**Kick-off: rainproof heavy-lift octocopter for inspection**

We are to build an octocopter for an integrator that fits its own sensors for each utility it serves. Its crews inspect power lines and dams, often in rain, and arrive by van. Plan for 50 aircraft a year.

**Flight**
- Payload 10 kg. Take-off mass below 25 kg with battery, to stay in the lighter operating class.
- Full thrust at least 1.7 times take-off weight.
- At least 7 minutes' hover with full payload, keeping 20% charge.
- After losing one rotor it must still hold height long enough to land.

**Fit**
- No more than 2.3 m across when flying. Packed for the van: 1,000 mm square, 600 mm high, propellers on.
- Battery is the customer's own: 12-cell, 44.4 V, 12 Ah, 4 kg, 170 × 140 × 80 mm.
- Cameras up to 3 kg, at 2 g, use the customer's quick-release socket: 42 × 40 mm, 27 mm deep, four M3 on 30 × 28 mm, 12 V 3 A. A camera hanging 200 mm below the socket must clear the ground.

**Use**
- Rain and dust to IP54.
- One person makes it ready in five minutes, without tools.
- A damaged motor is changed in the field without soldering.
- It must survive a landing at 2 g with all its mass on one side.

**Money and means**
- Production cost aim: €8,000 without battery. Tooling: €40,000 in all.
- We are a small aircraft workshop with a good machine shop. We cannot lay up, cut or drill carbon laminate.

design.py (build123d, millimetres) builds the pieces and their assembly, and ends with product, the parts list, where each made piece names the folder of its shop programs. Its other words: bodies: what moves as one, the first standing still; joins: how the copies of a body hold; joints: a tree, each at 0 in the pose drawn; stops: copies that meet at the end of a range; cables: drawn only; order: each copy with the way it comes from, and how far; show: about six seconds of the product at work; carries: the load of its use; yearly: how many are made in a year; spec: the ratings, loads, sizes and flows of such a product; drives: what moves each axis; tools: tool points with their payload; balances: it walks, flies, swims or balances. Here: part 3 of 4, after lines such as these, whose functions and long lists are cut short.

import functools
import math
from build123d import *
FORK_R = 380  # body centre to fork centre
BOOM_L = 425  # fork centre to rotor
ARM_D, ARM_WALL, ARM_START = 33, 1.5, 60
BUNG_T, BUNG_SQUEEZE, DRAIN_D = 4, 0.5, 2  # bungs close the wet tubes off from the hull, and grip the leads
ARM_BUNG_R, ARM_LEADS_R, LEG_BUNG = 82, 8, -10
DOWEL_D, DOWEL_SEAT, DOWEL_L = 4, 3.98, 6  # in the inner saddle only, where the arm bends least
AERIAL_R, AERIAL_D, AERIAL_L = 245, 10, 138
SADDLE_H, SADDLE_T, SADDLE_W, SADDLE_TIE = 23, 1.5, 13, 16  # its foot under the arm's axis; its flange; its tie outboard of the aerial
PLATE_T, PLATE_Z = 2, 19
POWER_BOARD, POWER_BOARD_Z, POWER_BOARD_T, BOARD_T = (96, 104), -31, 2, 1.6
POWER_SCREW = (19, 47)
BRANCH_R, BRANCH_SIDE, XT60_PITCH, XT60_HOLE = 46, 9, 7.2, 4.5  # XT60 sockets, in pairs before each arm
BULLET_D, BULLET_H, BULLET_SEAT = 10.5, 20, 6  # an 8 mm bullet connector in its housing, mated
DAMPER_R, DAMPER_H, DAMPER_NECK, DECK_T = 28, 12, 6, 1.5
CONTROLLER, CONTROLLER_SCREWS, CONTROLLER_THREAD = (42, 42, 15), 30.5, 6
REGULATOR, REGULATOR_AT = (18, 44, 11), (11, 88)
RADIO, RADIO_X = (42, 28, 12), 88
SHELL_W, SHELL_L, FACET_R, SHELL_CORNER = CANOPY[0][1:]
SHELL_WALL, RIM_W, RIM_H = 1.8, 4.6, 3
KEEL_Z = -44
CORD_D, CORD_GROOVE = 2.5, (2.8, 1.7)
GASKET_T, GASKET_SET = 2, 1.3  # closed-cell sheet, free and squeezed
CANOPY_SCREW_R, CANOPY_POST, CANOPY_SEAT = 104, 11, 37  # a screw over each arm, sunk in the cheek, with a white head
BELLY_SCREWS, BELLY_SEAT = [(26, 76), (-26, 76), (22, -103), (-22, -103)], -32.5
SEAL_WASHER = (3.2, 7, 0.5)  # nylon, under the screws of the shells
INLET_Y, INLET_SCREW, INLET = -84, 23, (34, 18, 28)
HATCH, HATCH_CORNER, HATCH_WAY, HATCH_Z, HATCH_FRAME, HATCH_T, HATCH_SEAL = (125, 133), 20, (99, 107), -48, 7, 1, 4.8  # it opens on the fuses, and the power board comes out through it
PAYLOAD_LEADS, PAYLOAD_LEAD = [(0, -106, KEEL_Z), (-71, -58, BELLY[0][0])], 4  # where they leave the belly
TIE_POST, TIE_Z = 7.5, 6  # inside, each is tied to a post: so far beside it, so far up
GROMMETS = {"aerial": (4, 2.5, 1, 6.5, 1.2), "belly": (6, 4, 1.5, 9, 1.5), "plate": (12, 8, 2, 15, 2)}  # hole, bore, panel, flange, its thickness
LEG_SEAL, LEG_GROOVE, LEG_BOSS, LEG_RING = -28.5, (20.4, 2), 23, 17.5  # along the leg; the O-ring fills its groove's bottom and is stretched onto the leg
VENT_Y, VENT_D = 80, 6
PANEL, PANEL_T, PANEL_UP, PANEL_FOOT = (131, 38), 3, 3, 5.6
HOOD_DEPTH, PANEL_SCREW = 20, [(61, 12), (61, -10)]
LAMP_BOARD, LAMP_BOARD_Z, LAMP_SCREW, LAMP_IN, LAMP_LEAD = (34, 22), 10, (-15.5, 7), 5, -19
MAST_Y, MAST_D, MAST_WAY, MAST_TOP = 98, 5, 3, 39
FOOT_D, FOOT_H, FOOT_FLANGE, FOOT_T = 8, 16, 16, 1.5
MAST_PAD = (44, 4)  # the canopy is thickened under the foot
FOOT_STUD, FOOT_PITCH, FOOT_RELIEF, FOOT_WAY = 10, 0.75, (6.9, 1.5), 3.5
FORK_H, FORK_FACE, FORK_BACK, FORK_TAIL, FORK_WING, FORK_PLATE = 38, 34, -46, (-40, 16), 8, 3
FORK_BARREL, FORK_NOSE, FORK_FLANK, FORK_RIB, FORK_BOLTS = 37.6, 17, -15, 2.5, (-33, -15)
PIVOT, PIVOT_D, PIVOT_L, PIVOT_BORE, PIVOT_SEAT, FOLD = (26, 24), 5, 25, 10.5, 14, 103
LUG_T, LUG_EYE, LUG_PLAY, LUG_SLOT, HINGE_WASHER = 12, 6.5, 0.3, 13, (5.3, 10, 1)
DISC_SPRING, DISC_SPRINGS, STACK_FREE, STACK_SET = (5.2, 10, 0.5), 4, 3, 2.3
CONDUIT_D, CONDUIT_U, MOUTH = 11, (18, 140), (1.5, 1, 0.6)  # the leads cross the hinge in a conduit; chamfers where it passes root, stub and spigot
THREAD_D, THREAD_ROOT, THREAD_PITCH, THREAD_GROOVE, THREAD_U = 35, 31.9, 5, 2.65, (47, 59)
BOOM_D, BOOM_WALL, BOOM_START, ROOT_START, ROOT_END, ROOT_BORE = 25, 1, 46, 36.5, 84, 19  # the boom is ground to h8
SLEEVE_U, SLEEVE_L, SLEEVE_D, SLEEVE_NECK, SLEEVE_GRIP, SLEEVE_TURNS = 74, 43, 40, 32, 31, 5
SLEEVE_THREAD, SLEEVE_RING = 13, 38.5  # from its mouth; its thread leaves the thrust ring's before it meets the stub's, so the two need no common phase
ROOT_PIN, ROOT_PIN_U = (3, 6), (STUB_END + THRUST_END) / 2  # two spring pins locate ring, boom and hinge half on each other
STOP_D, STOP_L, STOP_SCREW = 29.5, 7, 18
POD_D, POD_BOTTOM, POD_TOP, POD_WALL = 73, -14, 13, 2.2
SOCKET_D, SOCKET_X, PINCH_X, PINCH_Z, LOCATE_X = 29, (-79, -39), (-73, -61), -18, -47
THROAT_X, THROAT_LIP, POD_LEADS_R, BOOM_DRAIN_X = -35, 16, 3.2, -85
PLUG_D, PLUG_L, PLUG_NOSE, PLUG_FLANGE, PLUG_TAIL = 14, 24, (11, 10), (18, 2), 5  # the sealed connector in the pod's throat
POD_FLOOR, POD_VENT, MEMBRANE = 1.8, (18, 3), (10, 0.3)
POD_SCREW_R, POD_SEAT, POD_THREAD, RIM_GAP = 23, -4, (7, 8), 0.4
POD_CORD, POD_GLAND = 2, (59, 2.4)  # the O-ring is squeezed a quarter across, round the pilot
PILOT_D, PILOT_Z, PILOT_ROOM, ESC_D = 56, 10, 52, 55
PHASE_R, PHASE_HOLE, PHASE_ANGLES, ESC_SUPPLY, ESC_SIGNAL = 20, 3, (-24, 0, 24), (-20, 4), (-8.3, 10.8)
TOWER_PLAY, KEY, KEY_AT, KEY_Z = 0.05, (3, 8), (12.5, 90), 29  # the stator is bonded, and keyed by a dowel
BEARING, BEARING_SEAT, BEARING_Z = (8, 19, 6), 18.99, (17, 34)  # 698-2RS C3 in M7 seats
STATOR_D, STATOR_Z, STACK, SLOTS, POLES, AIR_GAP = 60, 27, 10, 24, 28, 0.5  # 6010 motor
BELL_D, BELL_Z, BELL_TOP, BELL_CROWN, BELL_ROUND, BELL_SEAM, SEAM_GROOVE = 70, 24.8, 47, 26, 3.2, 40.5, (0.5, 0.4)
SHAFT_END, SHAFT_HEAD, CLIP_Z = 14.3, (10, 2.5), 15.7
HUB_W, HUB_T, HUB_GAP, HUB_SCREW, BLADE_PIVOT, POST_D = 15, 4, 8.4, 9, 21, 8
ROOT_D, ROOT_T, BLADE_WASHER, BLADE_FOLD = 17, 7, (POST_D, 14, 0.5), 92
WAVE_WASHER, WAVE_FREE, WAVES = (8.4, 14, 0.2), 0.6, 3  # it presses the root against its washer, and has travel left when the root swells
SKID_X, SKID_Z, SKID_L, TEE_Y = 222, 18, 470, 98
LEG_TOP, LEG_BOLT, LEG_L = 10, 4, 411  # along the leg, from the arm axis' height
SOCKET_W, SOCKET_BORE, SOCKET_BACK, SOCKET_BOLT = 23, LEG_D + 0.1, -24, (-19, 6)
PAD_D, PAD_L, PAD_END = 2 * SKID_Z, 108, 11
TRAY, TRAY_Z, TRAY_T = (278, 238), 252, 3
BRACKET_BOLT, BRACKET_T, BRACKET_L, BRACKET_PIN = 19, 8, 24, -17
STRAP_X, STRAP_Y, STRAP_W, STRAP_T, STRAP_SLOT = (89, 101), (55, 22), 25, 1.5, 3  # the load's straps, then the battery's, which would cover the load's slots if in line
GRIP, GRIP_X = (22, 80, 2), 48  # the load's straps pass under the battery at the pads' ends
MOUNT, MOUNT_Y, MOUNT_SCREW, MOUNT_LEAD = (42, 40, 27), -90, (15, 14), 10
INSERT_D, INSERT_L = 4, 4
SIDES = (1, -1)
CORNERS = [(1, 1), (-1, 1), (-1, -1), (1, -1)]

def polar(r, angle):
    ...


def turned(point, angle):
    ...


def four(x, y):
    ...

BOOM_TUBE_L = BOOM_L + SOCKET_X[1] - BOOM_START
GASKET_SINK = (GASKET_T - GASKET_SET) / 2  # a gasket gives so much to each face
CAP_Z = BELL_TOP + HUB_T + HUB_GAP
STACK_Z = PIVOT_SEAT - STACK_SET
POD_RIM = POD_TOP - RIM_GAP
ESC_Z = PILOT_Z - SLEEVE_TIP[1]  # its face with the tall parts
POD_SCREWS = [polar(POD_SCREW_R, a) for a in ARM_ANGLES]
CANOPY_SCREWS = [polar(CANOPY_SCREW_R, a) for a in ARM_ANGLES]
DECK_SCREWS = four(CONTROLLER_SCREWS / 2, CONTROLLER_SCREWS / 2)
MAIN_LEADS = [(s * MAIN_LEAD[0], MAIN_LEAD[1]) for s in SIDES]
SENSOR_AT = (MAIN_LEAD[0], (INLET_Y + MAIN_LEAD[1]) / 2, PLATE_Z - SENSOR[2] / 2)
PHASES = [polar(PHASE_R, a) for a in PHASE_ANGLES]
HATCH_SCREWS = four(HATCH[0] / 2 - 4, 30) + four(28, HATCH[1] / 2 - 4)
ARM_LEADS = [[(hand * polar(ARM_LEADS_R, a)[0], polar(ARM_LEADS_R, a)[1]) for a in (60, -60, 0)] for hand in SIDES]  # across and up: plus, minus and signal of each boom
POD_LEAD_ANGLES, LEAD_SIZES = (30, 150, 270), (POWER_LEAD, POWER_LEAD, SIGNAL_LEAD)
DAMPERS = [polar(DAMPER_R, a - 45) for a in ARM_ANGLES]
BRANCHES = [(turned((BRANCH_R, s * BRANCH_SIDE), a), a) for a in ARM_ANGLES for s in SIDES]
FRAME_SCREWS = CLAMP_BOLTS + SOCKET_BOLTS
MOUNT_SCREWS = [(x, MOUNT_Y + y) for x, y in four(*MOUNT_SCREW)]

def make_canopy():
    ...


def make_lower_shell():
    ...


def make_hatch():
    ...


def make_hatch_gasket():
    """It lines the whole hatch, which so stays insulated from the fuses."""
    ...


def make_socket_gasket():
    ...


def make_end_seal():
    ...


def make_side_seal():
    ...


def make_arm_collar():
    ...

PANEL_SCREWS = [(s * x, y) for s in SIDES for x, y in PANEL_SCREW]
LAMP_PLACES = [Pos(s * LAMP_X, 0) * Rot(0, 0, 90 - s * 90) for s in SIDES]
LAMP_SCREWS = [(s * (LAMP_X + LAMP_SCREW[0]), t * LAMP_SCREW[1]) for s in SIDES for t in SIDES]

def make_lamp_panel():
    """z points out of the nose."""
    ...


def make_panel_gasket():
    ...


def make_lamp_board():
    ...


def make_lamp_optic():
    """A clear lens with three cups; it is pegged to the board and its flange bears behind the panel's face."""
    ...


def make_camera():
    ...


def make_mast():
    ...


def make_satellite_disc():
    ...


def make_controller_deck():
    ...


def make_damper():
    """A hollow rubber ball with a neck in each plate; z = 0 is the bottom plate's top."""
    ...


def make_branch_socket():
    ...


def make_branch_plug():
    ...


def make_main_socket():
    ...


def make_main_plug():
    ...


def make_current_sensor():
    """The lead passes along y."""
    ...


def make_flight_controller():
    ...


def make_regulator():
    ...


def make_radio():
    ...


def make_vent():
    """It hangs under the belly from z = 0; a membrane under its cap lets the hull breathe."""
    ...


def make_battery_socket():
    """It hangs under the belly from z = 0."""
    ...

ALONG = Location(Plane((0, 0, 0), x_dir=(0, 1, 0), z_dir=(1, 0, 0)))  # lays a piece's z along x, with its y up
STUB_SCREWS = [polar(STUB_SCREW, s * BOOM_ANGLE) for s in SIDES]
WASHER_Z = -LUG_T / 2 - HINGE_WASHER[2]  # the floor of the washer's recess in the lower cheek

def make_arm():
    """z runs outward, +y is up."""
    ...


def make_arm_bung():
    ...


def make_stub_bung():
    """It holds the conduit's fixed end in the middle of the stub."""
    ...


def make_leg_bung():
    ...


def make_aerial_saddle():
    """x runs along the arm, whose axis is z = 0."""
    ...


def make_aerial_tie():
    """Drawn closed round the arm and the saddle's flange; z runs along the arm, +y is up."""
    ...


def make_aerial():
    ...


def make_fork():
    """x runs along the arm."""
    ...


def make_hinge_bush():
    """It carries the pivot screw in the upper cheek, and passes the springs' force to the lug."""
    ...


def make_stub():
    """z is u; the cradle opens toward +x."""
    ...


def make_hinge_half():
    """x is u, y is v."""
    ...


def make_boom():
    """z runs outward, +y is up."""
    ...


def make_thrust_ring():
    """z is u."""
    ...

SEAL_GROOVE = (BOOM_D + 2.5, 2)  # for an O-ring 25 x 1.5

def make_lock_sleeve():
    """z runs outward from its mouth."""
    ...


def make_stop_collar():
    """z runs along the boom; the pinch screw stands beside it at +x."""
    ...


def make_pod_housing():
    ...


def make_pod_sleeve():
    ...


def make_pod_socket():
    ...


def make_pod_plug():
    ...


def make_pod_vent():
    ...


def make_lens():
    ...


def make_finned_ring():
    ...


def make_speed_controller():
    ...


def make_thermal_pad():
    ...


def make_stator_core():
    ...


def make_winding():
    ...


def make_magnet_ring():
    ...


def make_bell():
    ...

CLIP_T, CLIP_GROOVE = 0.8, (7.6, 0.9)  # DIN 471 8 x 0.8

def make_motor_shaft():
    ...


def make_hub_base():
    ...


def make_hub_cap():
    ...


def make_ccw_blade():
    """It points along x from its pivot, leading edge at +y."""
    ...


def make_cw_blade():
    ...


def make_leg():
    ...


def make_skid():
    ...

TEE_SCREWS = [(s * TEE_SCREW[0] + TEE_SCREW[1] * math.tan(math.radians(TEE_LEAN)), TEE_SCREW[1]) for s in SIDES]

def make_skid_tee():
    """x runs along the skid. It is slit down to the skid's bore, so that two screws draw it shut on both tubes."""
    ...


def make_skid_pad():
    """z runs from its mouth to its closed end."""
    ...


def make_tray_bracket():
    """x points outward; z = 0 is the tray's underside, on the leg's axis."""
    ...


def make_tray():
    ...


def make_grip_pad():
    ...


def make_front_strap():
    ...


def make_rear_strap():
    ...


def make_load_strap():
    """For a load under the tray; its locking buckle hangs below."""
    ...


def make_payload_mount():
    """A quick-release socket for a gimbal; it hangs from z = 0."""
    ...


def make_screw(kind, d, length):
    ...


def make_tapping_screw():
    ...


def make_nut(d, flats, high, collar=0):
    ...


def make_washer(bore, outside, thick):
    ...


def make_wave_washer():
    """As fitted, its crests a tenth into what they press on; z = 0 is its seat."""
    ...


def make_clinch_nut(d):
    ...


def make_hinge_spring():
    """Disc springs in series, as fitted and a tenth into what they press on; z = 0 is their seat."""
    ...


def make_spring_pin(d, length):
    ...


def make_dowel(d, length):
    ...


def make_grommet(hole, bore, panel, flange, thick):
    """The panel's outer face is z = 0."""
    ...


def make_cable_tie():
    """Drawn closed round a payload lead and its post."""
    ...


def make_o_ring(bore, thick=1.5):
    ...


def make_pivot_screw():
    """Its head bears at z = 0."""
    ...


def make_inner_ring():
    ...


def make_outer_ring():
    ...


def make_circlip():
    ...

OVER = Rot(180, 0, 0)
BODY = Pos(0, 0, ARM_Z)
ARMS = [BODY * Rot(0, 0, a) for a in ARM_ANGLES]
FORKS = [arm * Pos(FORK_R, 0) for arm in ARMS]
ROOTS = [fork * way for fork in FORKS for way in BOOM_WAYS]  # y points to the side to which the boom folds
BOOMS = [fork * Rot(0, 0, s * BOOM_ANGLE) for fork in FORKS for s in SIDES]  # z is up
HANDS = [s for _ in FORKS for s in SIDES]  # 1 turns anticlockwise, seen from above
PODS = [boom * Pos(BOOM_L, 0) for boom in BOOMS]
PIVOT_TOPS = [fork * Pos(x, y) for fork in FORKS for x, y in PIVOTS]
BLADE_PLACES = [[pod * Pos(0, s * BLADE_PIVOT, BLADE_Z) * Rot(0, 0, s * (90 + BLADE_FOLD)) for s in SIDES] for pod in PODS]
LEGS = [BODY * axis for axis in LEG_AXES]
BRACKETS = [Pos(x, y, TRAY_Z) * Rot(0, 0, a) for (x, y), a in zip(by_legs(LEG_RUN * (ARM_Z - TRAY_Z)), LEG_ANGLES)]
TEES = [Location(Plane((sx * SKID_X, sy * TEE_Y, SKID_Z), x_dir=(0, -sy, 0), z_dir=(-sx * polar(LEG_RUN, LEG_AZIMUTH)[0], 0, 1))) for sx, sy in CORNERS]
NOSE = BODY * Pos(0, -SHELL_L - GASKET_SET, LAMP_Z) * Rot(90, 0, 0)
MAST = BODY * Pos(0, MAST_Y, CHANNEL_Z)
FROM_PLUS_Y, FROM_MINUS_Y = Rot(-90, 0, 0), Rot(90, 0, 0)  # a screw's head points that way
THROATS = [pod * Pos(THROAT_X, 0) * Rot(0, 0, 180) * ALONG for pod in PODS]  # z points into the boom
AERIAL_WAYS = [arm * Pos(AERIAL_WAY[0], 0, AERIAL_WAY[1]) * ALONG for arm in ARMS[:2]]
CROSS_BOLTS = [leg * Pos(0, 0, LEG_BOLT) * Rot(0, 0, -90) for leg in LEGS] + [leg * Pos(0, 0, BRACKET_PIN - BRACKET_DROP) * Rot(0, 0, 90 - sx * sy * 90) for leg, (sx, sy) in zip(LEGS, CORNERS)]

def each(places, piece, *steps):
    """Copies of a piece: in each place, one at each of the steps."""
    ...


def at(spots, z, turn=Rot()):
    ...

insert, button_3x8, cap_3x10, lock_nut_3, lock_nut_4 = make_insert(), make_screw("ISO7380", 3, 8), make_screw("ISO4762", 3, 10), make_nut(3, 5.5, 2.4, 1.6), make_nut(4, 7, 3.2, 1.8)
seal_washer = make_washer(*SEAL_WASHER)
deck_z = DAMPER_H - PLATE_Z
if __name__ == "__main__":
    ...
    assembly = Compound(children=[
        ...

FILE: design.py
        *each([BODY], button_3x8, *at(four(*POWER_SCREW), POWER_BOARD_Z - POWER_BOARD_T, OVER)),  # Board screw
        *each([BODY], make_main_socket(), *at(MAIN_LEADS, POWER_BOARD_Z)),  # Main socket
        *each([BODY], make_main_plug(), *at(MAIN_LEADS, POWER_BOARD_Z + BULLET_SEAT)),  # Main plug
        BODY * Pos(*SENSOR_AT) * make_current_sensor(),  # Current sensor-1
        *each([BODY], make_branch_socket(), *[Pos(x, y, POWER_BOARD_Z) * Rot(0, 0, a) for (x, y), a in BRANCHES]),  # Branch socket
        *each([BODY], make_branch_plug(), *[Pos(x, y, POWER_BOARD_Z + 8) * Rot(0, 0, a) for (x, y), a in BRANCHES]),  # Branch plug
        *each([BODY], make_damper(), *at(DAMPERS, -PLATE_Z)),  # Damper
        BODY * Pos(0, 0, deck_z) * make_controller_deck(),  # Controller deck-1
        BODY * Pos(0, 0, deck_z + DECK_T) * make_flight_controller(),  # Flight controller-1
        *each([BODY], make_screw("ISO7380", 3, 6), *at(DECK_SCREWS, deck_z, OVER)),  # Deck screw
        BODY * Pos(*REGULATOR_AT, -PLATE_Z) * make_regulator(),  # Avionics regulator-1
        BODY * Pos(-REGULATOR_AT[0], REGULATOR_AT[1], -PLATE_Z) * make_regulator(),  # Payload regulator-1
        BODY * Pos(RADIO_X, 0, -PLATE_Z) * make_radio(),  # Receiver-1
        BODY * Pos(-RADIO_X, 0, -PLATE_Z) * Rot(0, 0, 180) * make_radio(),  # Telemetry radio-1
        BODY * make_canopy(),  # Canopy-1
        BODY * make_lower_shell(),  # Lower shell-1
        *each([BODY * Pos(0, 0, CORD_D / 2 - CORD_GROOVE[1])], make_end_seal(), Rot(), Rot(0, 0, 180)),  # End seal
        *each([BODY * Pos(0, 0, CORD_D / 2 - CORD_GROOVE[1])], make_side_seal(), Rot(0, 0, 90), Rot(0, 0, 270)),  # Side seal
        *each([BODY], make_screw("ISO7380", 3, 16), *at(BELLY_SCREWS, BELLY_SEAT - SEAL_WASHER[2], OVER)),  # Shell screw
        *each([BODY], make_screw("ISO7380", 3, 20), *at(CANOPY_SCREWS, CANOPY_SEAT + SEAL_WASHER[2])),  # Canopy screw
        *each([BODY], seal_washer, *at(BELLY_SCREWS, BELLY_SEAT, OVER), *at(CANOPY_SCREWS, CANOPY_SEAT)),  # Shell washer
        BODY * Pos(0, 0, HATCH_Z - HATCH_T) * make_hatch(),  # Hatch-1
        BODY * Pos(0, 0, HATCH_Z - GASKET_SINK) * make_hatch_gasket(),  # Hatch gasket-1
        *each([BODY], insert, *at(HATCH_SCREWS, HATCH_Z, OVER)),  # Hatch insert
        *each([BODY], make_screw("ISO7380", 3, 6), *at(HATCH_SCREWS, HATCH_Z - HATCH_T, OVER)),  # Hatch screw
        *each(AERIAL_WAYS, make_grommet(*GROMMETS["aerial"])),  # Aerial grommet
        *each([BODY], make_grommet(*GROMMETS["belly"]), *[Pos(*p) * OVER for p in PAYLOAD_LEADS]),  # Belly grommet
        *each([BODY], make_cable_tie(), *[Pos(x, y, z + TIE_Z) for x, y, z in PAYLOAD_LEADS]),  # Cable tie
        *each(LEGS, make_o_ring(LEG_RING), Pos(0, 0, LEG_SEAL)),  # Leg O-ring
        BODY * Pos(0, VENT_Y, KEEL_Z) * make_vent(),  # Vent-1
        BODY * Pos(0, VENT_Y, KEEL_Z + SHELL_WALL) * make_nut(VENT_D, 10, 3.2),  # Vent nut-1
        BODY * Pos(0, INLET_Y, KEEL_Z) * make_battery_socket(),  # Battery socket-1
        BODY * Pos(0, INLET_Y, KEEL_Z - GASKET_SINK) * make_socket_gasket(),  # Socket gasket-1
        *each([NOSE], insert, *at(PANEL_SCREWS, -GASKET_SET)),  # Shell insert
        *each([BODY], insert, *at([(s * INLET_SCREW, INLET_Y) for s in SIDES], KEEL_Z, OVER)),  # Shell insert
        *each([NOSE], button_3x8, *at(PANEL_SCREWS, PANEL_T)),  # Nose screw
        *each([BODY], button_3x8, *at([(s * INLET_SCREW, INLET_Y) for s in SIDES], KEEL_Z - 3, OVER)),  # Nose screw
        NOSE * make_lamp_panel(),  # Lamp panel-1
        NOSE * Pos(0, 0, -GASKET_SET - GASKET_SINK) * make_panel_gasket(),  # Panel gasket-1
        *each([NOSE], make_lamp_optic(), *LAMP_PLACES),  # Lamp optic
        *each([NOSE * Pos(0, 0, LAMP_BOARD_Z)], make_lamp_board(), *LAMP_PLACES),  # Lamp board
        *each([NOSE], make_tapping_screw(), *at(LAMP_SCREWS, LAMP_BOARD_Z, OVER)),  # Lamp screw
        NOSE * Pos(0, 0, HOOD_DEPTH - 2) * make_camera(),  # Camera-1
        MAST * make_mast(),  # Mast-1
        MAST * Pos(0, 0, -0.58) * make_o_ring(FOOT_D),  # Mast O-ring-1
        MAST * Pos(0, 0, -MAST_PAD[1]) * OVER * make_nut(FOOT_D, 13, 4),  # Mast nut-1
        MAST * Pos(0, 0, MAST_TOP) * make_satellite_disc(),  # Satellite antenna-1
        *each(ARMS, make_arm(), Pos(ARM_START, 0) * ALONG),  # Arm
        *each(ARMS, make_arm_bung(), Pos(ARM_BUNG_R, 0) * ALONG),  # Arm bung
        *each(ARMS, make_arm_collar(), Pos(FACET_R + 0.5, 0) * ALONG),  # Arm collar
        *each(ARMS[:2], make_aerial_saddle(), Pos(AERIAL_R, 0)),  # Aerial saddle
        *each(ARMS[:2], make_aerial(), Pos(AERIAL_R, 0, -SADDLE_H)),  # Aerial
        *each(ARMS[:2], make_aerial_tie(), Pos(AERIAL_R + SADDLE_TIE, 0) * ALONG),  # Aerial tie
        *each(FORKS, make_fork()),  # Fork
        *each(FORKS, make_screw("ISO4762", 4, 45), *[Pos(x, 0, FORK_H / 2) for x in FORK_BOLTS]),  # Fork bolt
        *each(FORKS, lock_nut_4, *[Pos(x, 0, -FORK_H / 2) * OVER for x in FORK_BOLTS]),  # Fork nut
        *each(ROOTS, make_stub(), ALONG),  # Stub
        *each(ROOTS, make_stub_bung(), Pos(CONDUIT_U[0], 0) * ALONG),  # Stub bung
        *each(FORKS, make_screw("ISO7380", 4, 8), *at(STUB_SCREWS, FORK_H / 2)),  # Stub screw
        *each(PIVOT_TOPS, make_pivot_screw(), Pos(0, 0, PIVOT_SEAT)),  # Pivot screw
        *each(PIVOT_TOPS, make_hinge_spring(), Pos(0, 0, STACK_Z)),  # Hinge spring
        *each(PIVOT_TOPS, make_hinge_bush(), Pos(0, 0, LUG_T / 2)),  # Hinge bush
        *each(PIVOT_TOPS, make_washer(*HINGE_WASHER), Pos(0, 0, WASHER_Z)),  # Hinge washer
        *each(ROOTS, make_hinge_half()),  # Hinge half
        *each(BOOMS, make_boom(), Pos(BOOM_START, 0) * ALONG),  # Boom
        *each(ROOTS, make_spring_pin(*ROOT_PIN), *[Pos(ROOT_PIN_U, s * (ROOT_BORE / 2 + 0.1)) * Rot(-90 * s, 0, 0) for s in SIDES]),  # Root pin
        *each(ROOTS, make_thrust_ring(), ALONG),  # Thrust ring
        *each(ROOTS, make_lock_sleeve(), Pos(SLEEVE_U, 0) * ALONG),  # Lock sleeve
        *each(ROOTS, make_o_ring(BOOM_D), Pos(SLEEVE_U + SLEEVE_RING + SEAL_GROOVE[1] / 2, 0) * ALONG),  # Sleeve O-ring
        *each(ROOTS, make_stop_collar(), Pos(SLEEVE_U + SLEEVE_L, 0) * ALONG),  # Stop collar
        *each(ROOTS, insert, Pos(SLEEVE_U + SLEEVE_L + STOP_L / 2, STOP_SCREW, -5) * OVER),  # Collar insert
        *each(ROOTS, cap_3x10, Pos(SLEEVE_U + SLEEVE_L + STOP_L / 2, STOP_SCREW, 4)),  # Collar screw
        *each(PODS, make_pod_housing()),  # Pod housing
        *each(THROATS, make_pod_socket()),  # Pod socket
        *each(THROATS, make_pod_plug(), Pos(0, 0, PLUG_FLANGE[1])),  # Pod plug
        *each(PODS, make_pod_vent(), Pos(POD_VENT[0], 0, POD_BOTTOM + POD_FLOOR)),  # Pod vent
        *each(PODS, insert, *[Pos(x, -5, PINCH_Z) * FROM_MINUS_Y for x in PINCH_X], Pos(LOCATE_X, 0, -BOOM_D / 2 - INSERT_L - 0.5) * OVER),  # Pod insert
        *each(PODS, cap_3x10, *[Pos(x, 4, PINCH_Z) * FROM_PLUS_Y for x in PINCH_X]),  # Pinch screw
        *each(PODS, make_screw("ISO7380", 3, 6), Pos(LOCATE_X, 0, -BOOM_D / 2 - INSERT_L - 0.5) * OVER),  # Locating screw
        *each(PODS, make_lens()),  # Lens
        *each(PODS, make_o_ring(PILOT_D, POD_CORD), Pos(0, 0, POD_RIM - POD_GLAND[1] + POD_CORD / 2 + 0.2)),  # Pod O-ring
        *each(PODS, make_screw("ISO4762", 3, 20), *at(POD_SCREWS, POD_SEAT, OVER)),  # Pod screw
        *each(PODS, make_pod_sleeve(), *at(POD_SCREWS, 0)),  # Pod sleeve
        *each(PODS, make_speed_controller(), Pos(0, 0, ESC_Z + BOARD_T) * OVER),  # Speed controller
        *each(PODS, make_thermal_pad(), Pos(0, 0, ESC_Z + BOARD_T)),  # Thermal pad
        *each(PODS, make_finned_ring()),  # Finned ring
        *each(PODS, make_outer_ring(), *[Pos(0, 0, z) for z in BEARING_Z]),  # Bearing outer ring
        *each(PODS, make_inner_ring(), *[Pos(0, 0, z) for z in BEARING_Z]),  # Bearing inner ring
        *each(PODS, make_stator_core(), Pos(0, 0, STATOR_Z)),  # Stator
        *each(PODS, make_winding(), Pos(0, 0, STATOR_Z)),  # Winding
        *each(PODS, make_dowel(*KEY), Pos(*polar(*KEY_AT), KEY_Z)),  # Stator key
        *each(PODS, make_magnet_ring()),  # Magnet ring
        *each(PODS, make_bell()),  # Bell
        *each(PODS, make_motor_shaft()),  # Motor shaft
        *each(PODS, make_washer(8, 14, 0.5), Pos(0, 0, CLIP_Z + CLIP_T)),  # Shim
        *each(PODS, make_circlip(), Pos(0, 0, CLIP_Z)),  # Circlip
        *each(PODS, make_hub_base(), Pos(0, 0, BELL_TOP)),  # Hub base
        *each(PODS, make_hub_cap(), Pos(0, 0, CAP_Z)),  # Hub cap
        *each(PODS, make_screw("ISO7380", 3, 22), *at([(0, s * HUB_SCREW) for s in SIDES], CAP_Z + HUB_T)),  # Hub screw
        *each(PODS, make_screw("ISO10642", 3, 12), *at([(0, s * BLADE_PIVOT) for s in SIDES], CAP_Z + HUB_T)),  # Blade screw

        *each([p for pair in BLADE_PLACES for p in pair], make_washer(*BLADE_WASHER), Pos(0, 0, ROOT_T / 2)),  # Blade washer
        *each([p for pair in BLADE_PLACES for p in pair], make_washer(*BLADE_WASHER), Pos(0, 0, -ROOT_T / 2) * OVER),  # Blade shim
        *each(PODS, make_wave_washer(), *at([(0, s * BLADE_PIVOT) for s in SIDES], BELL_TOP + HUB_T)),  # Wave washer
        *each([p for pair in BLADE_PLACES[0::2] for p in pair], make_ccw_blade()),  # CCW blade
        *each([p for pair in BLADE_PLACES[1::2] for p in pair], make_cw_blade()),  # CW blade
        *each(LEGS, make_leg(), Pos(0, 0, LEG_TOP - LEG_L)),  # Leg
        *each(LEGS, make_leg_bung(), Pos(0, 0, LEG_BUNG)),  # Leg bung
        *each(CROSS_BOLTS, make_screw("ISO4762", 3, 30), Pos(0, SOCKET_W / 2) * FROM_PLUS_Y),  # Leg bolt
        *each(CROSS_BOLTS[len(LEGS):], lock_nut_3, Pos(0, -SOCKET_W / 2) * FROM_MINUS_Y),  # Leg nut
        *each(BRACKETS, make_tray_bracket()),  # Tray bracket
        *each(BRACKETS, make_screw("ISO4762", 3, 14), Pos(-BRACKET_BOLT, 0, -BRACKET_T) * OVER),  # Tray bolt
        *each(BRACKETS, make_clinch_nut(3), Pos(-BRACKET_BOLT, 0, TRAY_T)),  # Tray nut
        Pos(0, 0, TRAY_Z) * make_tray(),  # Tray-1
        *each(at([(s * GRIP_X, 0) for s in SIDES], TRAY_Z + TRAY_T), make_grip_pad()),  # Grip pad
        Pos(0, -STRAP_Y[1], TRAY_Z + TRAY_T) * make_front_strap(),  # Front strap-1
        Pos(0, STRAP_Y[1], TRAY_Z + TRAY_T) * make_rear_strap(),  # Rear strap-1
        *each(at([(0, s * STRAP_Y[0]) for s in SIDES], TRAY_Z + TRAY_T), make_load_strap()),  # Load strap
        Pos(0, MOUNT_Y, TRAY_Z) * make_payload_mount(),  # Payload mount-1
        *each(at(MOUNT_SCREWS, TRAY_Z + TRAY_T), button_3x8),  # Mount screw
        *each(TEES, make_skid_tee()),  # Skid tee
        *each(TEES, insert, *[Pos(x, -5, z) * FROM_MINUS_Y for x, z in TEE_SCREWS]),  # Tee insert
        *each(TEES, cap_3x10, *[Pos(x, 4, z) * FROM_PLUS_Y for x, z in TEE_SCREWS]),  # Tee screw
        *each(at([(s * SKID_X, SKID_L / 2) for s in SIDES], SKID_Z, FROM_MINUS_Y), make_skid()),  # Skid
        *each([Pos(sx * SKID_X, sy * (SKID_L / 2 + PAD_END - PAD_L), SKID_Z) * Rot(-90 * sy, 0, 0) for sx, sy in CORNERS], make_skid_pad()),  # Skid pad
    ])


# ---------------------------------------------------------------- product


ROTORS = range(len(PODS))
HINGES = [f"fold {i + 1}" for i in ROTORS]
LOCKS = [f"lock {i + 1}" for i in ROTORS]
SPINS = [f"rotor {i + 1}" for i in ROTORS]
SWINGS = [[f"blade {i + 1}{side}" for side in "ab"] for i in ROTORS]
X, Y, Z = (1, 0, 0), (0, 1, 0), (0, 0, 1)
IN, FORE, SINK = (-1, 0, 0), (0, -1, 0), (0, 0, -1)


def one(piece, i=0):
    return f"{piece}-{i + 1}"


def some(piece, count, i=0):
    """The i-th set of so many copies."""
    return [one(piece, i * count + k) for k in range(count)]


def blades(i):
    return some("CCW blade" if HANDS[i] > 0 else "CW blade", 2, i // 2)


def spot(place, *point):
    return [round(v, 3) for v in (place * Pos(*point)).position]


def aim(place, way):
    return [round(v, 5) for v in (place * Pos(*way)).position.sub(place.position).normalized()]


def made(folder, material, finish):
    return {"folder": folder, "material": material, "finish": finish}


def unit(name, material, finish, grams, **more):
    return {"bought": name, "material": material, "finish": finish, "grams": grams, **more}


def standard(name, finish="stainless steel"):
    return {"bought": name, "finish": finish}


def thread(male, d, pitch, a, b):
    return {"male": male, "d": d, "pitch": pitch, "from": list(a), "to": list(b)}


ALLOY, HARD_ALLOY, ANODISED, BLACK, WHITE, DARK = "aluminium 6061-T6", "aluminium 7075-T6", "#1c1c1e anodised", "#19191b plastic", "white paint", "blackened steel"
MOTOR = "frameless brushless outrunner motor 6010, 130 KV, 48 V, 23 A, 24 slots, 28 poles"
PIECES = {
    "Bottom plate": made("bottom_plate", ALLOY, ANODISED),
    "Top plate": made("top_plate", ALLOY, ANODISED),
    "Root clamp": made("root_clamp", ALLOY, ANODISED),
    "Leg socket": made("leg_socket", ALLOY, ANODISED),
    "Controller deck": made("controller_deck", ALLOY, ANODISED),
    "Power board": made("power_board", "FR4", "green"),
    "Canopy": made("canopy", "PA12", WHITE),
    "Lower shell": made("lower_shell", "PA12", WHITE),
    "Lamp panel": made("lamp_panel", "PA12", BLACK),
    "Hatch": made("hatch", ALLOY, WHITE),
    "Panel gasket": made("panel_gasket", "foam", "black rubber"),  # the three gaskets are closed-cell silicone sponge
    "Hatch gasket": made("hatch_gasket", "foam", "black rubber"),
    "Socket gasket": made("socket_gasket", "foam", "black rubber"),
    "Arm bung": made("arm_bung", "silicone", "black rubber"),
    "Stub bung": made("stub_bung", "silicone", "black rubber"),
    "Leg bung": made("leg_bung", "silicone", "black rubber"),
    "Lamp board": made("lamp_board", "FR4", "white"),
    "Mast": {**made("mast", ALLOY, ANODISED), "threads": [thread(True, FOOT_D, FOOT_PITCH, (0, 0, -FOOT_STUD), (0, 0, -FOOT_RELIEF[1]))]},
    "Arm": made("arm", ALLOY, ANODISED),
    "Arm collar": made("arm_collar", "rubber EPDM", "black rubber"),
    "Aerial saddle": made("aerial_saddle", "PA12", BLACK),
    "Fork": made("fork", ALLOY, ANODISED),
    "Stub": made("stub", ALLOY, ANODISED),
    "Hinge half": made("hinge_half", HARD_ALLOY, ANODISED),
    "Hinge bush": made("hinge_bush", "phosphor bronze", "bronze"),
    "Boom": made("boom", ALLOY, ANODISED),
    "Thrust ring": made("thrust_ring", ALLOY, ANODISED),
    "Lock sleeve": made("lock_sleeve", "PA6-GF30", BLACK),
    "Stop collar": made("stop_collar", "PA12", BLACK),
    "Pod housing": made("pod_housing", "PA12", "#19191b paint"),
    "Pod sleeve": made("pod_sleeve", ALLOY, ANODISED),
    "Lens": made("lens", "PC", "clear"),
    "Speed controller": made("speed_controller", "FR4", "green"),
    "Thermal pad": made("thermal_pad", "silicone", "light blue rubber"),
    "Finned ring": made("finned_ring", ALLOY, "#d2281e anodised"),
    "Bell": made("bell", ALLOY, ANODISED),
    "Motor shaft": made("motor_shaft", "stainless steel 420", "stainless steel"),
    "Hub base": made("hub_base", HARD_ALLOY, ANODISED),
    "Hub cap": made("hub_cap", HARD_ALLOY, ANODISED),
    "CCW blade": made("ccw_blade", "PA6-GF30", "#2c2c2f plastic"),
    "CW blade": made("cw_blade", "PA6-GF30", "#2c2c2f plastic"),
    "Leg": made("leg", ALLOY, ANODISED),
    "Skid": made("skid", ALLOY, ANODISED),
    "Skid tee": made("skid_tee", "PA12", BLACK),
    "Skid pad": made("skid_pad", "foam", "black rubber"),
    "Tray bracket": made("tray_bracket", "PA12", BLACK),
    "Tray": made("tray", HARD_ALLOY, "#2a2828 anodised"),
    "Grip pad": made("grip_pad", "rubber EPDM", "black rubber"),
    "Stator": unit(MOTOR, "laminated silicon steel", "steel", 72),
    "Winding": unit(MOTOR, "copper wire", "copper", 38),
    "Magnet ring": unit(MOTOR, "steel ring with neodymium magnets", "nickel", 45),
    "Flight controller": unit("flight controller with gyros, accelerometers, barometer and arming buzzer, 14 PWM outputs, 5 V 2 W", "aluminium case", "orange plastic", 45,
                              threads=[thread(False, 3, 0.5, (x, y, 0), (x, y, CONTROLLER_THREAD)) for x, y in DECK_SCREWS]),
    "Current sensor": unit("Hall current sensor, through-hole 11.5 mm, 250 A, 5 V 0.1 W", "PBT case", BLACK, 7),
    "Avionics regulator": unit("step-down regulator, 60 V in, 5 V 5 A out", "aluminium case", "aluminium", 22),
    "Payload regulator": unit("step-down regulator, 60 V in, 12 V 5 A out, with a second output switched by a PWM input", "aluminium case", "aluminium", 22),
    "Receiver": unit("radio control receiver 2.4 GHz, 5 V 0.5 W", "ABS case", BLACK, 18),
    "Telemetry radio": unit("telemetry and video radio, 5 V 3 W", "aluminium case", "dark grey paint", 30),
    "Satellite antenna": unit("GNSS receiver with compass, 60 mm disc, 5 V 0.5 W", "ASA case", "white plastic", 36),
    "Aerial": unit("rod antenna 2.4 GHz, 140 mm, with coaxial lead", "TPU sheath", BLACK, 14),
    "Camera": unit("pilot's camera, 19 mm, waterproof, 5 V 1 W", "ABS case", BLACK, 9),
    "Lamp optic": unit("triple LED optic, 21 mm, 25 degrees", "PC", "clear", 2.3),
    "Battery socket": unit("anti-spark panel socket for the 12-cell battery, keyed, 60 V 200 A", "PA6-GF30 with gilded brass contacts", BLACK, 38),
    "Branch socket": unit("XT60 connector pair, keyed, 60 V 30 A", "PA6 with gilded brass contacts", "yellow plastic", 3.5),
    "Branch plug": unit("XT60 connector pair, keyed, 60 V 30 A", "PA6 with gilded brass contacts", "yellow plastic", 3.5),
    **{name: unit("8 mm bullet connector pair in a keyed housing, 60 V 200 A", "PA6 with gilded brass contacts", BLACK, 6) for name in ("Main socket", "Main plug")},
    **{name: unit("sealed connector pair, 2 power and 2 signal pins, keyed and latched, IP67, 60 V 30 A", "PA6 with gilded brass contacts", BLACK, 5) for name in ("Pod socket", "Pod plug")},
    "Pod vent": unit("self-adhesive membrane vent, 10 mm, IP67", "polyester carrier with acrylic adhesive", "white plastic", 0.03),
    "Payload mount": unit("quick-release gimbal socket, 12 V 3 A", "aluminium and PA6", BLACK, 55, threads=[thread(False, 3, 0.5, (x, y, 0), (x, y, -8)) for x, y in four(*MOUNT_SCREW)]),
    "Vent": unit("screw-in membrane vent M6 x 0.75, IP67", "PA6", BLACK, 0.6, threads=[thread(True, VENT_D, 0.75, (0, 0, 0), (0, 0, 7))]),
    "Damper": unit("silicone damping ball, 12 mm, for 6 mm holes", "silicone", "blue rubber", 1.1, flexible=True),
    "End seal": unit("silicone sponge cord 2.5 x 185", "silicone foam", "black rubber", 0.4, flexible=True),
    "Side seal": unit("silicone sponge cord 2.5 x 182", "silicone foam", "black rubber", 0.4, flexible=True),
    "Plate grommet": unit("rubber grommet for a 12 mm hole, 12 x 8, 2 mm panel", "rubber", "black rubber", 0.8, flexible=True),
    # These two are closed by a skin that is pierced smaller than the lead; they are drawn open
    "Aerial grommet": unit("rubber grommet for a 4 mm hole, 4 x 2.5, 1 mm panel", "rubber", "black rubber", 0.1, flexible=True),
    "Belly grommet": unit("rubber grommet for a 6 mm hole, 6 x 4, 1.5 mm panel", "rubber", "black rubber", 0.2, flexible=True),
    "Cable tie": unit("cable tie 2.5 x 100, nylon, 80 N", "nylon", BLACK, 0.1, flexible=True),
    "Aerial tie": unit("cable tie 2.5 x 150, nylon, 80 N", "nylon", BLACK, 0.3, flexible=True),
    "Front strap": unit("hook-and-loop cinch strap 25 x 750", "nylon webbing", "#6f869c fabric", 19, flexible=True),
    "Rear strap": unit("hook-and-loop cinch strap 25 x 750", "nylon webbing", "black fabric", 19, flexible=True),
    "Load strap": unit("polyester strap 25 x 1000 with locking cam buckle, 1 kN", "polyester webbing with aluminium buckle", "black fabric", 55, flexible=True),
    "Board spacer": standard("STANDOFF M3x12"),
    "Pivot screw": unit("shoulder screw 5 x 25, M4, stainless", "stainless steel", "stainless steel", 6.3, threads=[thread(True, 4, 0.7, (0, 0, -PIVOT_L - 2), (0, 0, -PIVOT_L - 8))]),
    "Hinge washer": standard("NYLON M5", "white plastic"),
    "Hinge spring": unit(f"four disc springs DIN 2093 A, 10 x 5.2 x 0.5, in series, free height {STACK_FREE}, stainless", "stainless spring steel", "stainless steel", 0.9, flexible=True),
    "Blade washer": unit("ptfe shim ring 8 x 14 x 0.5", "PTFE", BLACK, 0.11),
    "Blade shim": unit("shim ring 8 x 14 x 0.5, stainless", "stainless spring steel", "stainless steel", 0.4),
    "Wave washer": unit(f"wave spring washer 8.4 x 14 x 0.2, three waves, free height {WAVE_FREE}, stainless", "stainless spring steel", "stainless steel", 0.14, flexible=True),
    "Shim": unit("shim ring 8 x 14 x 0.5, steel, DIN 988", "spring steel", "steel", 0.4),  # picked from 0.3 to 0.7 thick to take up the shaft's end play
    "Circlip": unit("shaft circlip DIN 471 8 x 0.8, groove 7.6 x 0.9", "stainless spring steel", "stainless steel", 0.24, flexible=True),
    "Root pin": unit("slotted spring pin ISO 8752 3 x 6, stainless", "stainless spring steel", "stainless steel", 0.2),
    **{name: unit("sealed ball bearing 698-2RS C3, 8 x 19 x 6, stainless", "stainless steel", "stainless steel", grams) for name, grams in (("Bearing outer ring", 5), ("Bearing inner ring", 2.3))},
    "Sleeve O-ring": standard(f"ORING {BOOM_D}x1.5", "black rubber"),
    "Pod O-ring": standard(f"ORING {PILOT_D}x{POD_CORD}", "black rubber"),
    "Leg O-ring": standard(f"ORING {LEG_RING}x1.5", "black rubber"),
    "Mast O-ring": standard(f"ORING {FOOT_D}x1.5", "black rubber"),
    "Shell washer": standard("NYLON M3", "white plastic"),
    "Stator key": standard(f"ISO2338 {KEY[0]}x{KEY[1]}"),
    "Clinch nut": standard("CLINCH M3"),
    "Tray nut": {**standard("CLINCH M3"), "material": "precipitation-hardened stainless steel"},  # type SP, hard enough to clinch in the 7075 tray
    "Frame nut": standard("CLINCH M4"),
    "Dowel": standard(f"ISO2338 {DOWEL_D}x{DOWEL_L}"),
    "Mast nut": standard("ISO4035 M8x0.75"),
    "Vent nut": standard("ISO4035 M6x0.75"),
    **{name: standard("INSERT M3x4", "brass") for name in ("Shell insert", "Hatch insert", "Collar insert", "Pod insert", "Tee insert")},
    "Fork nut": standard("ISO10511 M4"),
    "Leg nut": standard("ISO10511 M3"),
    # Each screw without a lock nut is set with medium threadlocker, which no join names
    **{name: standard("ISO4762 M3x10") for name in ("Collar screw", "Pinch screw", "Tee screw")},
    **{name: standard("ISO7380 M3x8", DARK) for name in ("Nose screw", "Mount screw")},
    "Board screw": standard("ISO7380 M3x8"),
    "Shell screw": standard("ISO7380 M3x16"),
    "Frame bolt": standard("ISO4762 M4x45"),
    "Fork bolt": standard("ISO4762 M4x45", DARK),
    "Stub screw": standard("ISO7380 M4x8", DARK),
    "Lamp screw": standard("TAPPING 2.2x6.5"),
    **{name: standard("ISO7380 M3x6") for name in ("Locating screw", "Hatch screw", "Deck screw")},
    "Pod screw": standard("ISO4762 M3x20"),
    "Hub screw": standard("ISO7380 M3x22"),
    "Canopy screw": standard("ISO7380 M3x20", WHITE),
    "Blade screw": standard("ISO10642 M3x12", DARK),
    "Leg bolt": standard("ISO4762 M3x30", DARK),
    "Tray bolt": standard("ISO4762 M3x14"),
}

BODIES, JOINTS, STOPS, JOINS, ORDER, CABLES = {"frame": ["Bottom plate-1"]}, [], [], [], [], []


def put(copies, place, way, travel):
    return {"put": [copies] if isinstance(copies, str) else copies, "from": aim(place, way), "travel": travel}


def first(copy):
    return {"put": [copy]}


def group(name, *steps):
    ORDER.append({"group": name, "steps": list(steps)})


def cable(d, colour, *points):
    """Each point is (body, place, position, direction)."""
    CABLES.append({"d": d, "finish": f"{colour} rubber", "through": [[body, spot(place, *point), aim(place, way)] for body, place, point, way in points]})


def lead(d, colour, *points):
    """A cable within the frame; each point is (position, direction)."""
    cable(d, colour, *[("frame", BODY, point, way) for point, way in points])


for i, (root, boom, pod, hand) in enumerate(zip(ROOTS, BOOMS, PODS, HANDS)):
    n = i + 1
    outer, inner, inserts, sleeves = some("Bearing outer ring", 2, i), some("Bearing inner ring", 2, i), some("Pod insert", 3, i), some("Pod sleeve", 4, i)
    washers, shims, pins, connector = some("Blade washer", 2, i), some("Blade shim", 2, i), some("Root pin", 2, i), [one("Pod socket", i), one("Pod plug", i)]
    BODIES[f"boom {n}"] = [*[one(name, i) for name in ("Boom", "Hinge half", "Thrust ring", "Stop collar", "Collar insert", "Collar screw", "Pod housing", "Locating screw", "Lens", "Pod O-ring", "Speed controller",
                                                      "Pod vent", "Thermal pad", "Finned ring", "Stator", "Stator key", "Winding")],
                           *pins, *connector, *inserts, *sleeves, *outer, *some("Pinch screw", 2, i), *some("Pod screw", 4, i)]
    BODIES[f"sleeve {n}"] = [one("Lock sleeve", i), one("Sleeve O-ring", i)]
    BODIES[f"rotor {n}"] = [*[one(name, i) for name in ("Bell", "Magnet ring", "Motor shaft", "Shim", "Circlip", "Hub base", "Hub cap")], *inner, *washers, *shims, *some("Wave washer", 2, i), *some("Hub screw", 2, i), *some("Blade screw", 2, i)]
    JOINTS += [
        {"name": HINGES[i], "type": "hinge", "on": "frame", "moves": f"boom {n}", "at": spot(root, *PIVOT), "axis": aim(root, Z), "range": [0, FOLD],
         "holds_by": [one("Hinge bush", i), one("Hinge half", i)]},
        {"name": LOCKS[i], "type": "screw", "on": f"boom {n}", "moves": f"sleeve {n}", "at": spot(root, SLEEVE_U, 0), "axis": aim(root, IN), "pitch": THREAD_PITCH, "range": [0, 360 * SLEEVE_TURNS],
         "holds_by": [one("Sleeve O-ring", i), one("Boom", i)]},
        {"name": SPINS[i], "type": "hinge", "on": f"boom {n}", "moves": f"rotor {n}", "at": spot(pod, 0, 0, STATOR_Z), "axis": [0, 0, hand]},
    ]
    STOPS += [{"joint": HINGES[i], "at": 0, "between": [one("Hinge half", i), one("Stub", i)]}, {"joint": HINGES[i], "at": FOLD, "between": [one("Hinge half", i), one("Fork", i // 2)]},
              {"joint": LOCKS[i], "at": 0, "between": [one("Lock sleeve", i), one("Stop collar", i)]}, {"joint": LOCKS[i], "at": 360 * SLEEVE_TURNS, "between": [one("Lock sleeve", i), one("Thrust ring", i)]}]
    for name, blade, place, side, shim in zip(SWINGS[i], blades(i), BLADE_PLACES[i], SIDES, shims):
        BODIES[name] = [blade]
        JOINTS.append({"name": name, "type": "hinge", "on": f"rotor {n}", "moves": name, "at": spot(place, 0, 0), "axis": [0, 0, -side], "range": [0, 2 * BLADE_FOLD], "holds_by": [shim, blade]})
        STOPS += [{"joint": name, "at": angle, "between": [blade, one("Hub base", i)]} for angle in (0, 2 * BLADE_FOLD)]
    JOINS += [[one(a, i), one(b, i), how] for a, b, how in (
        ("Hinge half", "Boom", "glue"), ("Thrust ring", "Boom", "glue"), ("Stop collar", "Boom", "clamp"), ("Collar insert", "Stop collar", "press"), ("Pod housing", "Boom", "clamp"), ("Lens", "Pod housing", "glue"),
        ("Pod socket", "Pod housing", "glue"), ("Pod vent", "Pod housing", "glue"), ("Stub bung", "Stub", "press"),
        ("Stator", "Finned ring", "glue"), ("Stator key", "Stator", "glue"), ("Magnet ring", "Bell", "glue"), ("Motor shaft", "Bell", "press"))]
    JOINS += [*[[c, one("Pod housing", i), "press"] for c in inserts], *[[c, one("Finned ring", i), "press"] for c in outer], *[[c, one("Pod housing", i), "glue"] for c in sleeves],
              *[[c, one("Motor shaft", i), "glue"] for c in inner], *[[c, one("Thrust ring", i), "press"] for c in pins], [one("Stub", i), one("Fork", i // 2), "glue"]]

    group(f"bell {n}", first(one("Bell", i)), put(one("Motor shaft", i), pod, Z, 40), put(one("Magnet ring", i), pod, SINK, 30))
    group(f"cup {n}", first(one("Pod housing", i)), put(inserts[:2], pod, FORE, 20), put(inserts[2], pod, SINK, 15), put(one("Lens", i), pod, X, 20), put(sleeves, pod, SINK, 25),
          put(one("Pod vent", i), pod, Z, 30), put(connector, pod, IN, 55), put(one("Pod O-ring", i), pod, Z, 10))
    group(f"pod {n}", first(one("Finned ring", i)), put([outer[0], inner[0]], pod, SINK, 20), put([outer[1], inner[1]], pod, Z, 15), put([one("Stator", i), one("Winding", i)], pod, Z, 25), put(one("Stator key", i), pod, Z, 15),
          put(f"@bell {n}", pod, Z, 35),
          put(one("Shim", i), pod, SINK, 12), put(one("Circlip", i), pod, SINK, 12), put(one("Thermal pad", i), pod, SINK, 10), put(one("Speed controller", i), pod, SINK, 10), put(f"@cup {n}", pod, SINK, 30),
          put(some("Pod screw", 4, i), pod, SINK, 40))
    group(f"sleeve {n}", first(one("Lock sleeve", i)), put(one("Sleeve O-ring", i), root, X, 12))
    group(f"collar {n}", first(one("Stop collar", i)), put(one("Collar insert", i), root, SINK, 20))
    group(f"boom {n}", first(one("Boom", i)), put(one("Thrust ring", i), root, IN, 45), put(one("Hinge half", i), root, IN, 45), put(pins[0], root, Y, 12), put(pins[1], root, FORE, 12),
          {"put": [f"@sleeve {n}"], "path": [[length * v for v in aim(root, X)] for length in (2 * THREAD_PITCH, BOOM_TUBE_L)], "lead": THREAD_PITCH, "at": spot(root, SLEEVE_U, 0)}, put(f"@collar {n}", root, X, BOOM_TUBE_L),
          put(one("Collar screw", i), root, Z, 20), put(f"@pod {n}", pod, X, 50), put(one("Locating screw", i), pod, SINK, 15), put(some("Pinch screw", 2, i), pod, Y, 25))
    group(f"propeller {n}", first(one("Hub base", i)), put(some("Wave washer", 2, i), pod, Z, 10), put(shims, pod, Z, 10), *[put(blade, pod, Z, 30) for blade in blades(i)[::-hand]], put(washers, pod, Z, 10), put(one("Hub cap", i), pod, Z, 10),
          put(some("Blade screw", 2, i), pod, Z, 15))

SHELL_NUTS, CANOPY_NUTS, FRAME_BOLTS, FRAME_NUTS = some("Clinch nut", 4), some("Clinch nut", 4, 1), some("Frame bolt", len(FRAME_SCREWS)), some("Frame nut", len(FRAME_SCREWS))
LOW_CLAMPS, HIGH_CLAMPS = some("Root clamp", 8)[0::2], some("Root clamp", 8)[1::2]
HATCH_INSERTS = some("Hatch insert", len(HATCH_SCREWS))
AVIONICS = ["Avionics regulator-1", "Payload regulator-1", "Receiver-1", "Telemetry radio-1"]
# Each arm gets its two looms on the bench, before its bolts: the slit bungs go round them, and the small plugs are drawn out through the stubs
for k, (arm, tee) in enumerate(zip(ARMS, TEES)):
    aerial = [put(one("Aerial saddle", k), arm, SINK, 15), {"put": [one("Aerial tie", k)], "in_place": "tied"}, put(one("Aerial", k), arm, SINK, 15)] if k < 2 else []
    group(f"arm {k + 1}", first(one("Fork", k)), *[put(one("Stub", i), ROOTS[i], X, 30) for i in (2 * k, 2 * k + 1)], put(some("Stub screw", 2, k), arm, Z, 15), put(one("Arm", k), arm, IN, 50),
          put(one("Arm bung", k), arm, IN, 35), *[put(one("Stub bung", i), ROOTS[i], X, 60) for i in (2 * k, 2 * k + 1)],
          put(some("Fork bolt", 2, k), arm, Z, 50), put(some("Fork nut", 2, k), arm, SINK, 12), put(one("Arm collar", k), arm, IN, 100), *aerial)
    group(f"leg {k + 1}", first(one("Leg", k)), put(one("Leg bung", k), LEGS[k], Z, 25))
    group(f"tee {k + 1}", first(one("Skid tee", k)), put(some("Tee insert", 2, k), tee, FORE, 20))
    JOINS += [[one("Arm", k), one("Fork", k), "glue"], [one("Arm bung", k), one("Arm", k), "press"], [one("Leg bung", k), one("Leg", k), "press"], [one("Skid tee", k), one("Leg", k), "clamp"],
              [one("Skid tee", k), one("Skid", int(CORNERS[k][0] < 0)), "clamp"], [one("Skid pad", k), one("Skid", int(CORNERS[k][0] < 0)), "glue"], *[[c, one("Skid tee", k), "press"] for c in some("Tee insert", 2, k)],
              [one("Damper", k), "Bottom plate-1", "snap"], [one("Damper", k), "Controller deck-1", "snap"]]
# Inserts are melted in, not pressed; regulators, radios and current sensor sit on foam tape; optics and camera are bedded in silicone; the straps run through slots
JOINS += [*[[c, "Bottom plate-1", "press"] for c in SHELL_NUTS + FRAME_NUTS + some("Board spacer", 4)], *[[c, "Top plate-1", "press"] for c in CANOPY_NUTS], *[[c, "Tray-1", "press"] for c in some("Tray nut", 4)],
          *[[one("Dowel", k), c, "press"] for k, c in enumerate(LOW_CLAMPS)], *[[one("Aerial tie", k), one("Arm", k), "tie"] for k in range(2)],
          *[[c, "Power board-1", "solder"] for c in some("Branch socket", 8) + some("Main socket", 2)], *[[c, "Bottom plate-1", "glue"] for c in AVIONICS], *[[c, "Lower shell-1", "press"] for c in some("Shell insert", 6) + HATCH_INSERTS],
          *[[c, "Lower shell-1", "snap"] for c in some("Aerial grommet", 2) + some("Belly grommet", 2)], ["Plate grommet-1", "Bottom plate-1", "snap"], ["Plate grommet-2", "Top plate-1", "snap"],
          *[[c, "Lamp panel-1", "glue"] for c in some("Lamp optic", 2)],
          *[[one(a, k), one(b, k), "glue"] for k in range(2) for a, b in (("Aerial saddle", "Arm"), ("Aerial", "Aerial saddle"))], *[[c, "Tray-1", "glue"] for c in some("Grip pad", 2)],
          ["Current sensor-1", "Top plate-1", "glue"], ["Camera-1", "Lamp panel-1", "glue"], ["Satellite antenna-1", "Mast-1", "glue"],
          ["Front strap-1", "Tray-1", "tie"], ["Rear strap-1", "Tray-1", "tie"], *[[c, "Tray-1", "tie"] for c in some("Load strap", 2)], *[[c, "Lower shell-1", "tie"] for c in some("Cable tie", 2)]]

for k, clamp in enumerate(LOW_CLAMPS):
    group(f"clamp {k + 1}", first(clamp), put(one("Dowel", k), BODY, SINK, 10))
group("deck", first("Controller deck-1"), put("Flight controller-1", BODY, Z, 10), put(some("Deck screw", 4), BODY, SINK, 10))
group("top plate", first("Top plate-1"), put(CANOPY_NUTS, BODY, SINK, 8), put("Plate grommet-2", BODY, Z, 10), put("Current sensor-1", BODY, SINK, 10))
group("tray", first("Tray-1"), put(some("Tray nut", 4), BODY, Z, 8), put("Payload mount-1", BODY, SINK, 15), put(some("Mount screw", 4), BODY, Z, 12), put(some("Grip pad", 2), BODY, Z, 10))
# Each plug is on its leads, and is mated last: branch and main plugs from above, a pod's before it goes on its boom. Here they go in with their sockets
group("power board", first("Power board-1"), *[put([one("Branch socket", i), one("Branch plug", i)], BODY, Z, 10) for i in ROTORS], *[put([one("Main socket", k), one("Main plug", k)], BODY, Z, 10) for k in range(2)])
group("lamp panel", first("Lamp panel-1"), put(some("Lamp optic", 2), NOSE, SINK, 25), put(some("Lamp board", 2), NOSE, SINK, 20), put(some("Lamp screw", 4), NOSE, SINK, 25), put("Camera-1", NOSE, SINK, 30))
group("lower shell", first("Lower shell-1"), put(some("Shell insert", 4), NOSE, Z, 10), put(some("Shell insert", 2, 2), BODY, SINK, 15), put("Vent-1", BODY, SINK, 20), put("Vent nut-1", BODY, Z, 50),
      put(HATCH_INSERTS, BODY, SINK, 10), *[put(one("Leg O-ring", k), leg, Z, 10) for k, leg in enumerate(LEGS)], *[put(one("Aerial grommet", k), way, Z, 10) for k, way in enumerate(AERIAL_WAYS)],
      put(some("Belly grommet", 2), BODY, SINK, 10), {"put": some("Cable tie", 2), "in_place": "tied"}, put("Socket gasket-1", BODY, SINK, 10), put("Battery socket-1", BODY, SINK, 20),
      put(some("Nose screw", 2, 2), BODY, SINK, 35), put("Panel gasket-1", NOSE, Z, 10), put("@lamp panel", NOSE, Z, 10), put(some("Nose screw", 4), NOSE, Z, 30), put(some("End seal", 2) + some("Side seal", 2), BODY, Z, 10))
group("canopy", first("Canopy-1"), put("Mast O-ring-1", BODY, Z, 10), put("Mast-1", BODY, Z, 20), put("Mast nut-1", BODY, SINK, 40), put("Satellite antenna-1", BODY, Z, 15))
ORDER += [
    first("Bottom plate-1"), put(SHELL_NUTS + some("Board spacer", 4), BODY, Z, 15), put(FRAME_NUTS, BODY, SINK, 8), put("Plate grommet-1", BODY, Z, 10), put(some("Damper", 4), BODY, Z, 10),
    put("@deck", BODY, Z, 10), put(AVIONICS, BODY, Z, 20),
    *[put(f"@clamp {k + 1}", BODY, Z, 30) for k in range(len(LOW_CLAMPS))], *[put(f"@arm {k + 1}", BODY, Z, 45) for k in range(4)], put(HIGH_CLAMPS + some("Leg socket", 4), BODY, Z, 45),
    put("@top plate", BODY, Z, 25), put(FRAME_BOLTS, BODY, Z, 55),
    *[step for i, root in enumerate(ROOTS) for step in (put(one("Hinge washer", i), BODY, Z, 30), put(f"@boom {i + 1}", root, Y, 40), put(one("Hinge bush", i), BODY, Z, 20), put(one("Hinge spring", i), BODY, Z, 15),
                                                        put(one("Pivot screw", i), BODY, Z, 45))],
    put("@lower shell", BODY, SINK, 60), put(some("Shell washer", 4), BODY, SINK, 20), put(some("Shell screw", len(BELLY_SCREWS)), BODY, SINK, 35),
    put("@power board", BODY, SINK, 50), put(some("Board screw", 4), BODY, SINK, 35),
    put("Hatch gasket-1", BODY, SINK, 10), put("Hatch-1", BODY, SINK, 10), put(some("Hatch screw", len(HATCH_SCREWS)), BODY, SINK, 10),
    *[step for k, (leg, bolts) in enumerate(zip(LEGS, zip(CROSS_BOLTS[:4], CROSS_BOLTS[4:]))) for step in (
        put(f"@leg {k + 1}", leg, SINK, 70), put(one("Tray bracket", k), leg, SINK, 260), put(one("Leg nut", k), leg, X, 40), *[put(one("Leg bolt", k + 4 * j), bolt, Y, 32) for j, bolt in enumerate(bolts)],
        put(f"@tee {k + 1}", leg, SINK, 50))],
    put(some("Skid", 2), BODY, FORE, SKID_L), *[put(some("Tee screw", 2, k), tee, Y, 25) for k, tee in enumerate(TEES)], *[put(one("Skid pad", k), BODY, (0, sy, 0), PAD_L) for k, (_, sy) in enumerate(CORNERS)],
    put("@tray", BODY, FORE, TRAY[1]), put(some("Tray bolt", 4), BODY, SINK, 16), {"put": ["Front strap-1", "Rear strap-1", *some("Load strap", 2)], "in_place": "threaded"},
    put("@canopy", BODY, Z, 60), put(some("Shell washer", 4, 1), BODY, Z, 10), put(some("Canopy screw", 4), BODY, Z, 25),
    *[step for i in ROTORS for step in (put(f"@propeller {i + 1}", BODY, Z, 20), put(some("Hub screw", 2, i), BODY, Z, 25))],
]

# Rails
#   44.4 V (42 to 50.4), 60 A in hover, 184 A at most: 12-cell pack on the tray > battery socket > two 8 AWG leads, the plus through the current sensor > bullet plugs > power board.
#     Each of eight XT60 branches, behind a 30 A ceramic fuse that breaks 10 kA: a 14 AWG pair through arm, fork, hinge and boom > pod plug > speed controller > three 16 AWG phase leads > winding.
#     The speed controller measures its bridge's current and holds it to 23 A, and derates by its thermistor. It makes its own 12 V and 3.3 V. The motors have no brake and no encoder.
#     Its lamps show red at the nose and green at the tail once armed, and flash on a fault.
#   5 V, 5 A: power board, 3.15 A fuse > avionics regulator > flight controller > receiver, telemetry radio with camera, satellite antenna, current sensor.
#   12 V, 5 A: power board, 3.15 A fuse > payload regulator > payload mount; its switched output > two lamp boards.
# Signals: flight controller outputs 1 to 8 > a twin lead beside each pair > the speed controller's optocoupler; output 9 > the lamps' switch; divided pack voltage and current sensor > monitor inputs.
# Stop: the radio's kill switch ends all eight signals, and a speed controller without a signal stops; the battery plug isolates.
# The leads cross each hinge in a corrugated nylon conduit, fast in the stub's bung and free in the boom. A fold draws 42 mm of it out, bent to a radius of 26; it is stiff enough to push itself back.
# The leads' slack is a loose spiral beyond it, which also lets the pod plug be drawn out of the boom; both are drawn as if fixed there
# A loop in the pod lets motor and controller lift off with the leads still on.
TURN_U, SPIRAL_R, SPIRAL_U, SPIRAL_TURNS = (CONDUIT_U[0] - 4, ROOT_START + 4), 7, (CONDUIT_U[1] + 20, BOOM_L + BOOM_DRAIN_X), 4
for i, (boom, pod, hand) in enumerate(zip(BOOMS, PODS, HANDS)):
    arm, body = ARMS[i // 2], f"boom {i + 1}"
    starts = [[((BRANCH_R - s * XT60_PITCH / 2, hand * BRANCH_SIDE, POWER_BOARD_Z + 24), Z), ((ARM_START + 2, hand * 8, 7 + s * 2), X)] for s in SIDES]
    starts.append([((*turned((CONTROLLER[0] / 2 - 1.5, -hand * 12), hand * 45), 2), (1, hand, 0)), ((44, hand * 2, 0), X), ((ARM_START + 2, hand * 2, -3), X)])
    loops = [[((-10, -s * 10.5, z), X), ((2, 0, z), (0, s, 0)), ((-9, s * 10.5, z), IN), ((ESC_SUPPLY[0], s * ESC_SUPPLY[1], ESC_Z), Z)] for s, z in zip(SIDES, (-6.5, -10.2))]
    loops.append([((-10, -10.5, -3), X), ((6, -2, -5), Y), ((1, 10.8, -3), IN), ((*ESC_SIGNAL, ESC_Z - 4), Z)])
    for colour, d, start, across, angle, loop in zip(("red", "black", "white"), LEAD_SIZES, starts, ARM_LEADS[i % 2], POD_LEAD_ANGLES, loops):
        pitch, pin = (SPIRAL_U[1] - SPIRAL_U[0]) / SPIRAL_TURNS, polar(POD_LEADS_R, angle)
        spiral = [((SPIRAL_U[0] + pitch * k / 4, *polar(SPIRAL_R, angle + 90 * k)), (pitch, *polar(math.tau * SPIRAL_R, angle + 90 * k + 90))) for k in range(4 * SPIRAL_TURNS + 1)]
        cable(d, colour, *[("frame", arm, *p) for p in start], *[("frame", arm, (r, *across), X) for r in (ARM_BUNG_R - 3, ARM_BUNG_R + BUNG_T + 3)],
              *[("frame", arm, (FORK_R + x, across[0] + hand * 1.5, across[1] / 2), X) for x in FORK_BOLTS], ("frame", boom, (TURN_U[0], *polar(2.2, angle)), X),
              *[(body, boom, (u, *polar(2.2, angle)), X) for u in (TURN_U[1], CONDUIT_U[1])], *[(body, boom, *p) for p in spiral], (body, pod, (THROAT_X - PLUG_FLANGE[1] - PLUG_L, *pin), X))
        cable(d, colour, (body, pod, (THROAT_X + PLUG_TAIL, *pin), X), *[(body, pod, *p) for p in loop])
    cable(CONDUIT_D, "black", ("frame", boom, (TURN_U[0], 0, 0), X), *[(body, boom, (u, 0, 0), X) for u in (TURN_U[1], CONDUIT_U[1])])
    for x, y in PHASES:
        cable(2.6, "black", (body, pod, (x, y, ESC_Z + BOARD_T), Z), (body, pod, (x, y, STATOR_Z - 3.5), Z))

EDGE, UNIT_Z, PLUG_Z = CONTROLLER[0] / 2 - 1.5, 5.5 - PLATE_Z, DAMPER_H - PLATE_Z + DECK_T + CONTROLLER[2] / 2
REGULATOR_FACE, RADIO_FACE = REGULATOR_AT[1] - REGULATOR[1] / 2 + 1.5, RADIO_X - RADIO[0] / 2 + 1.5
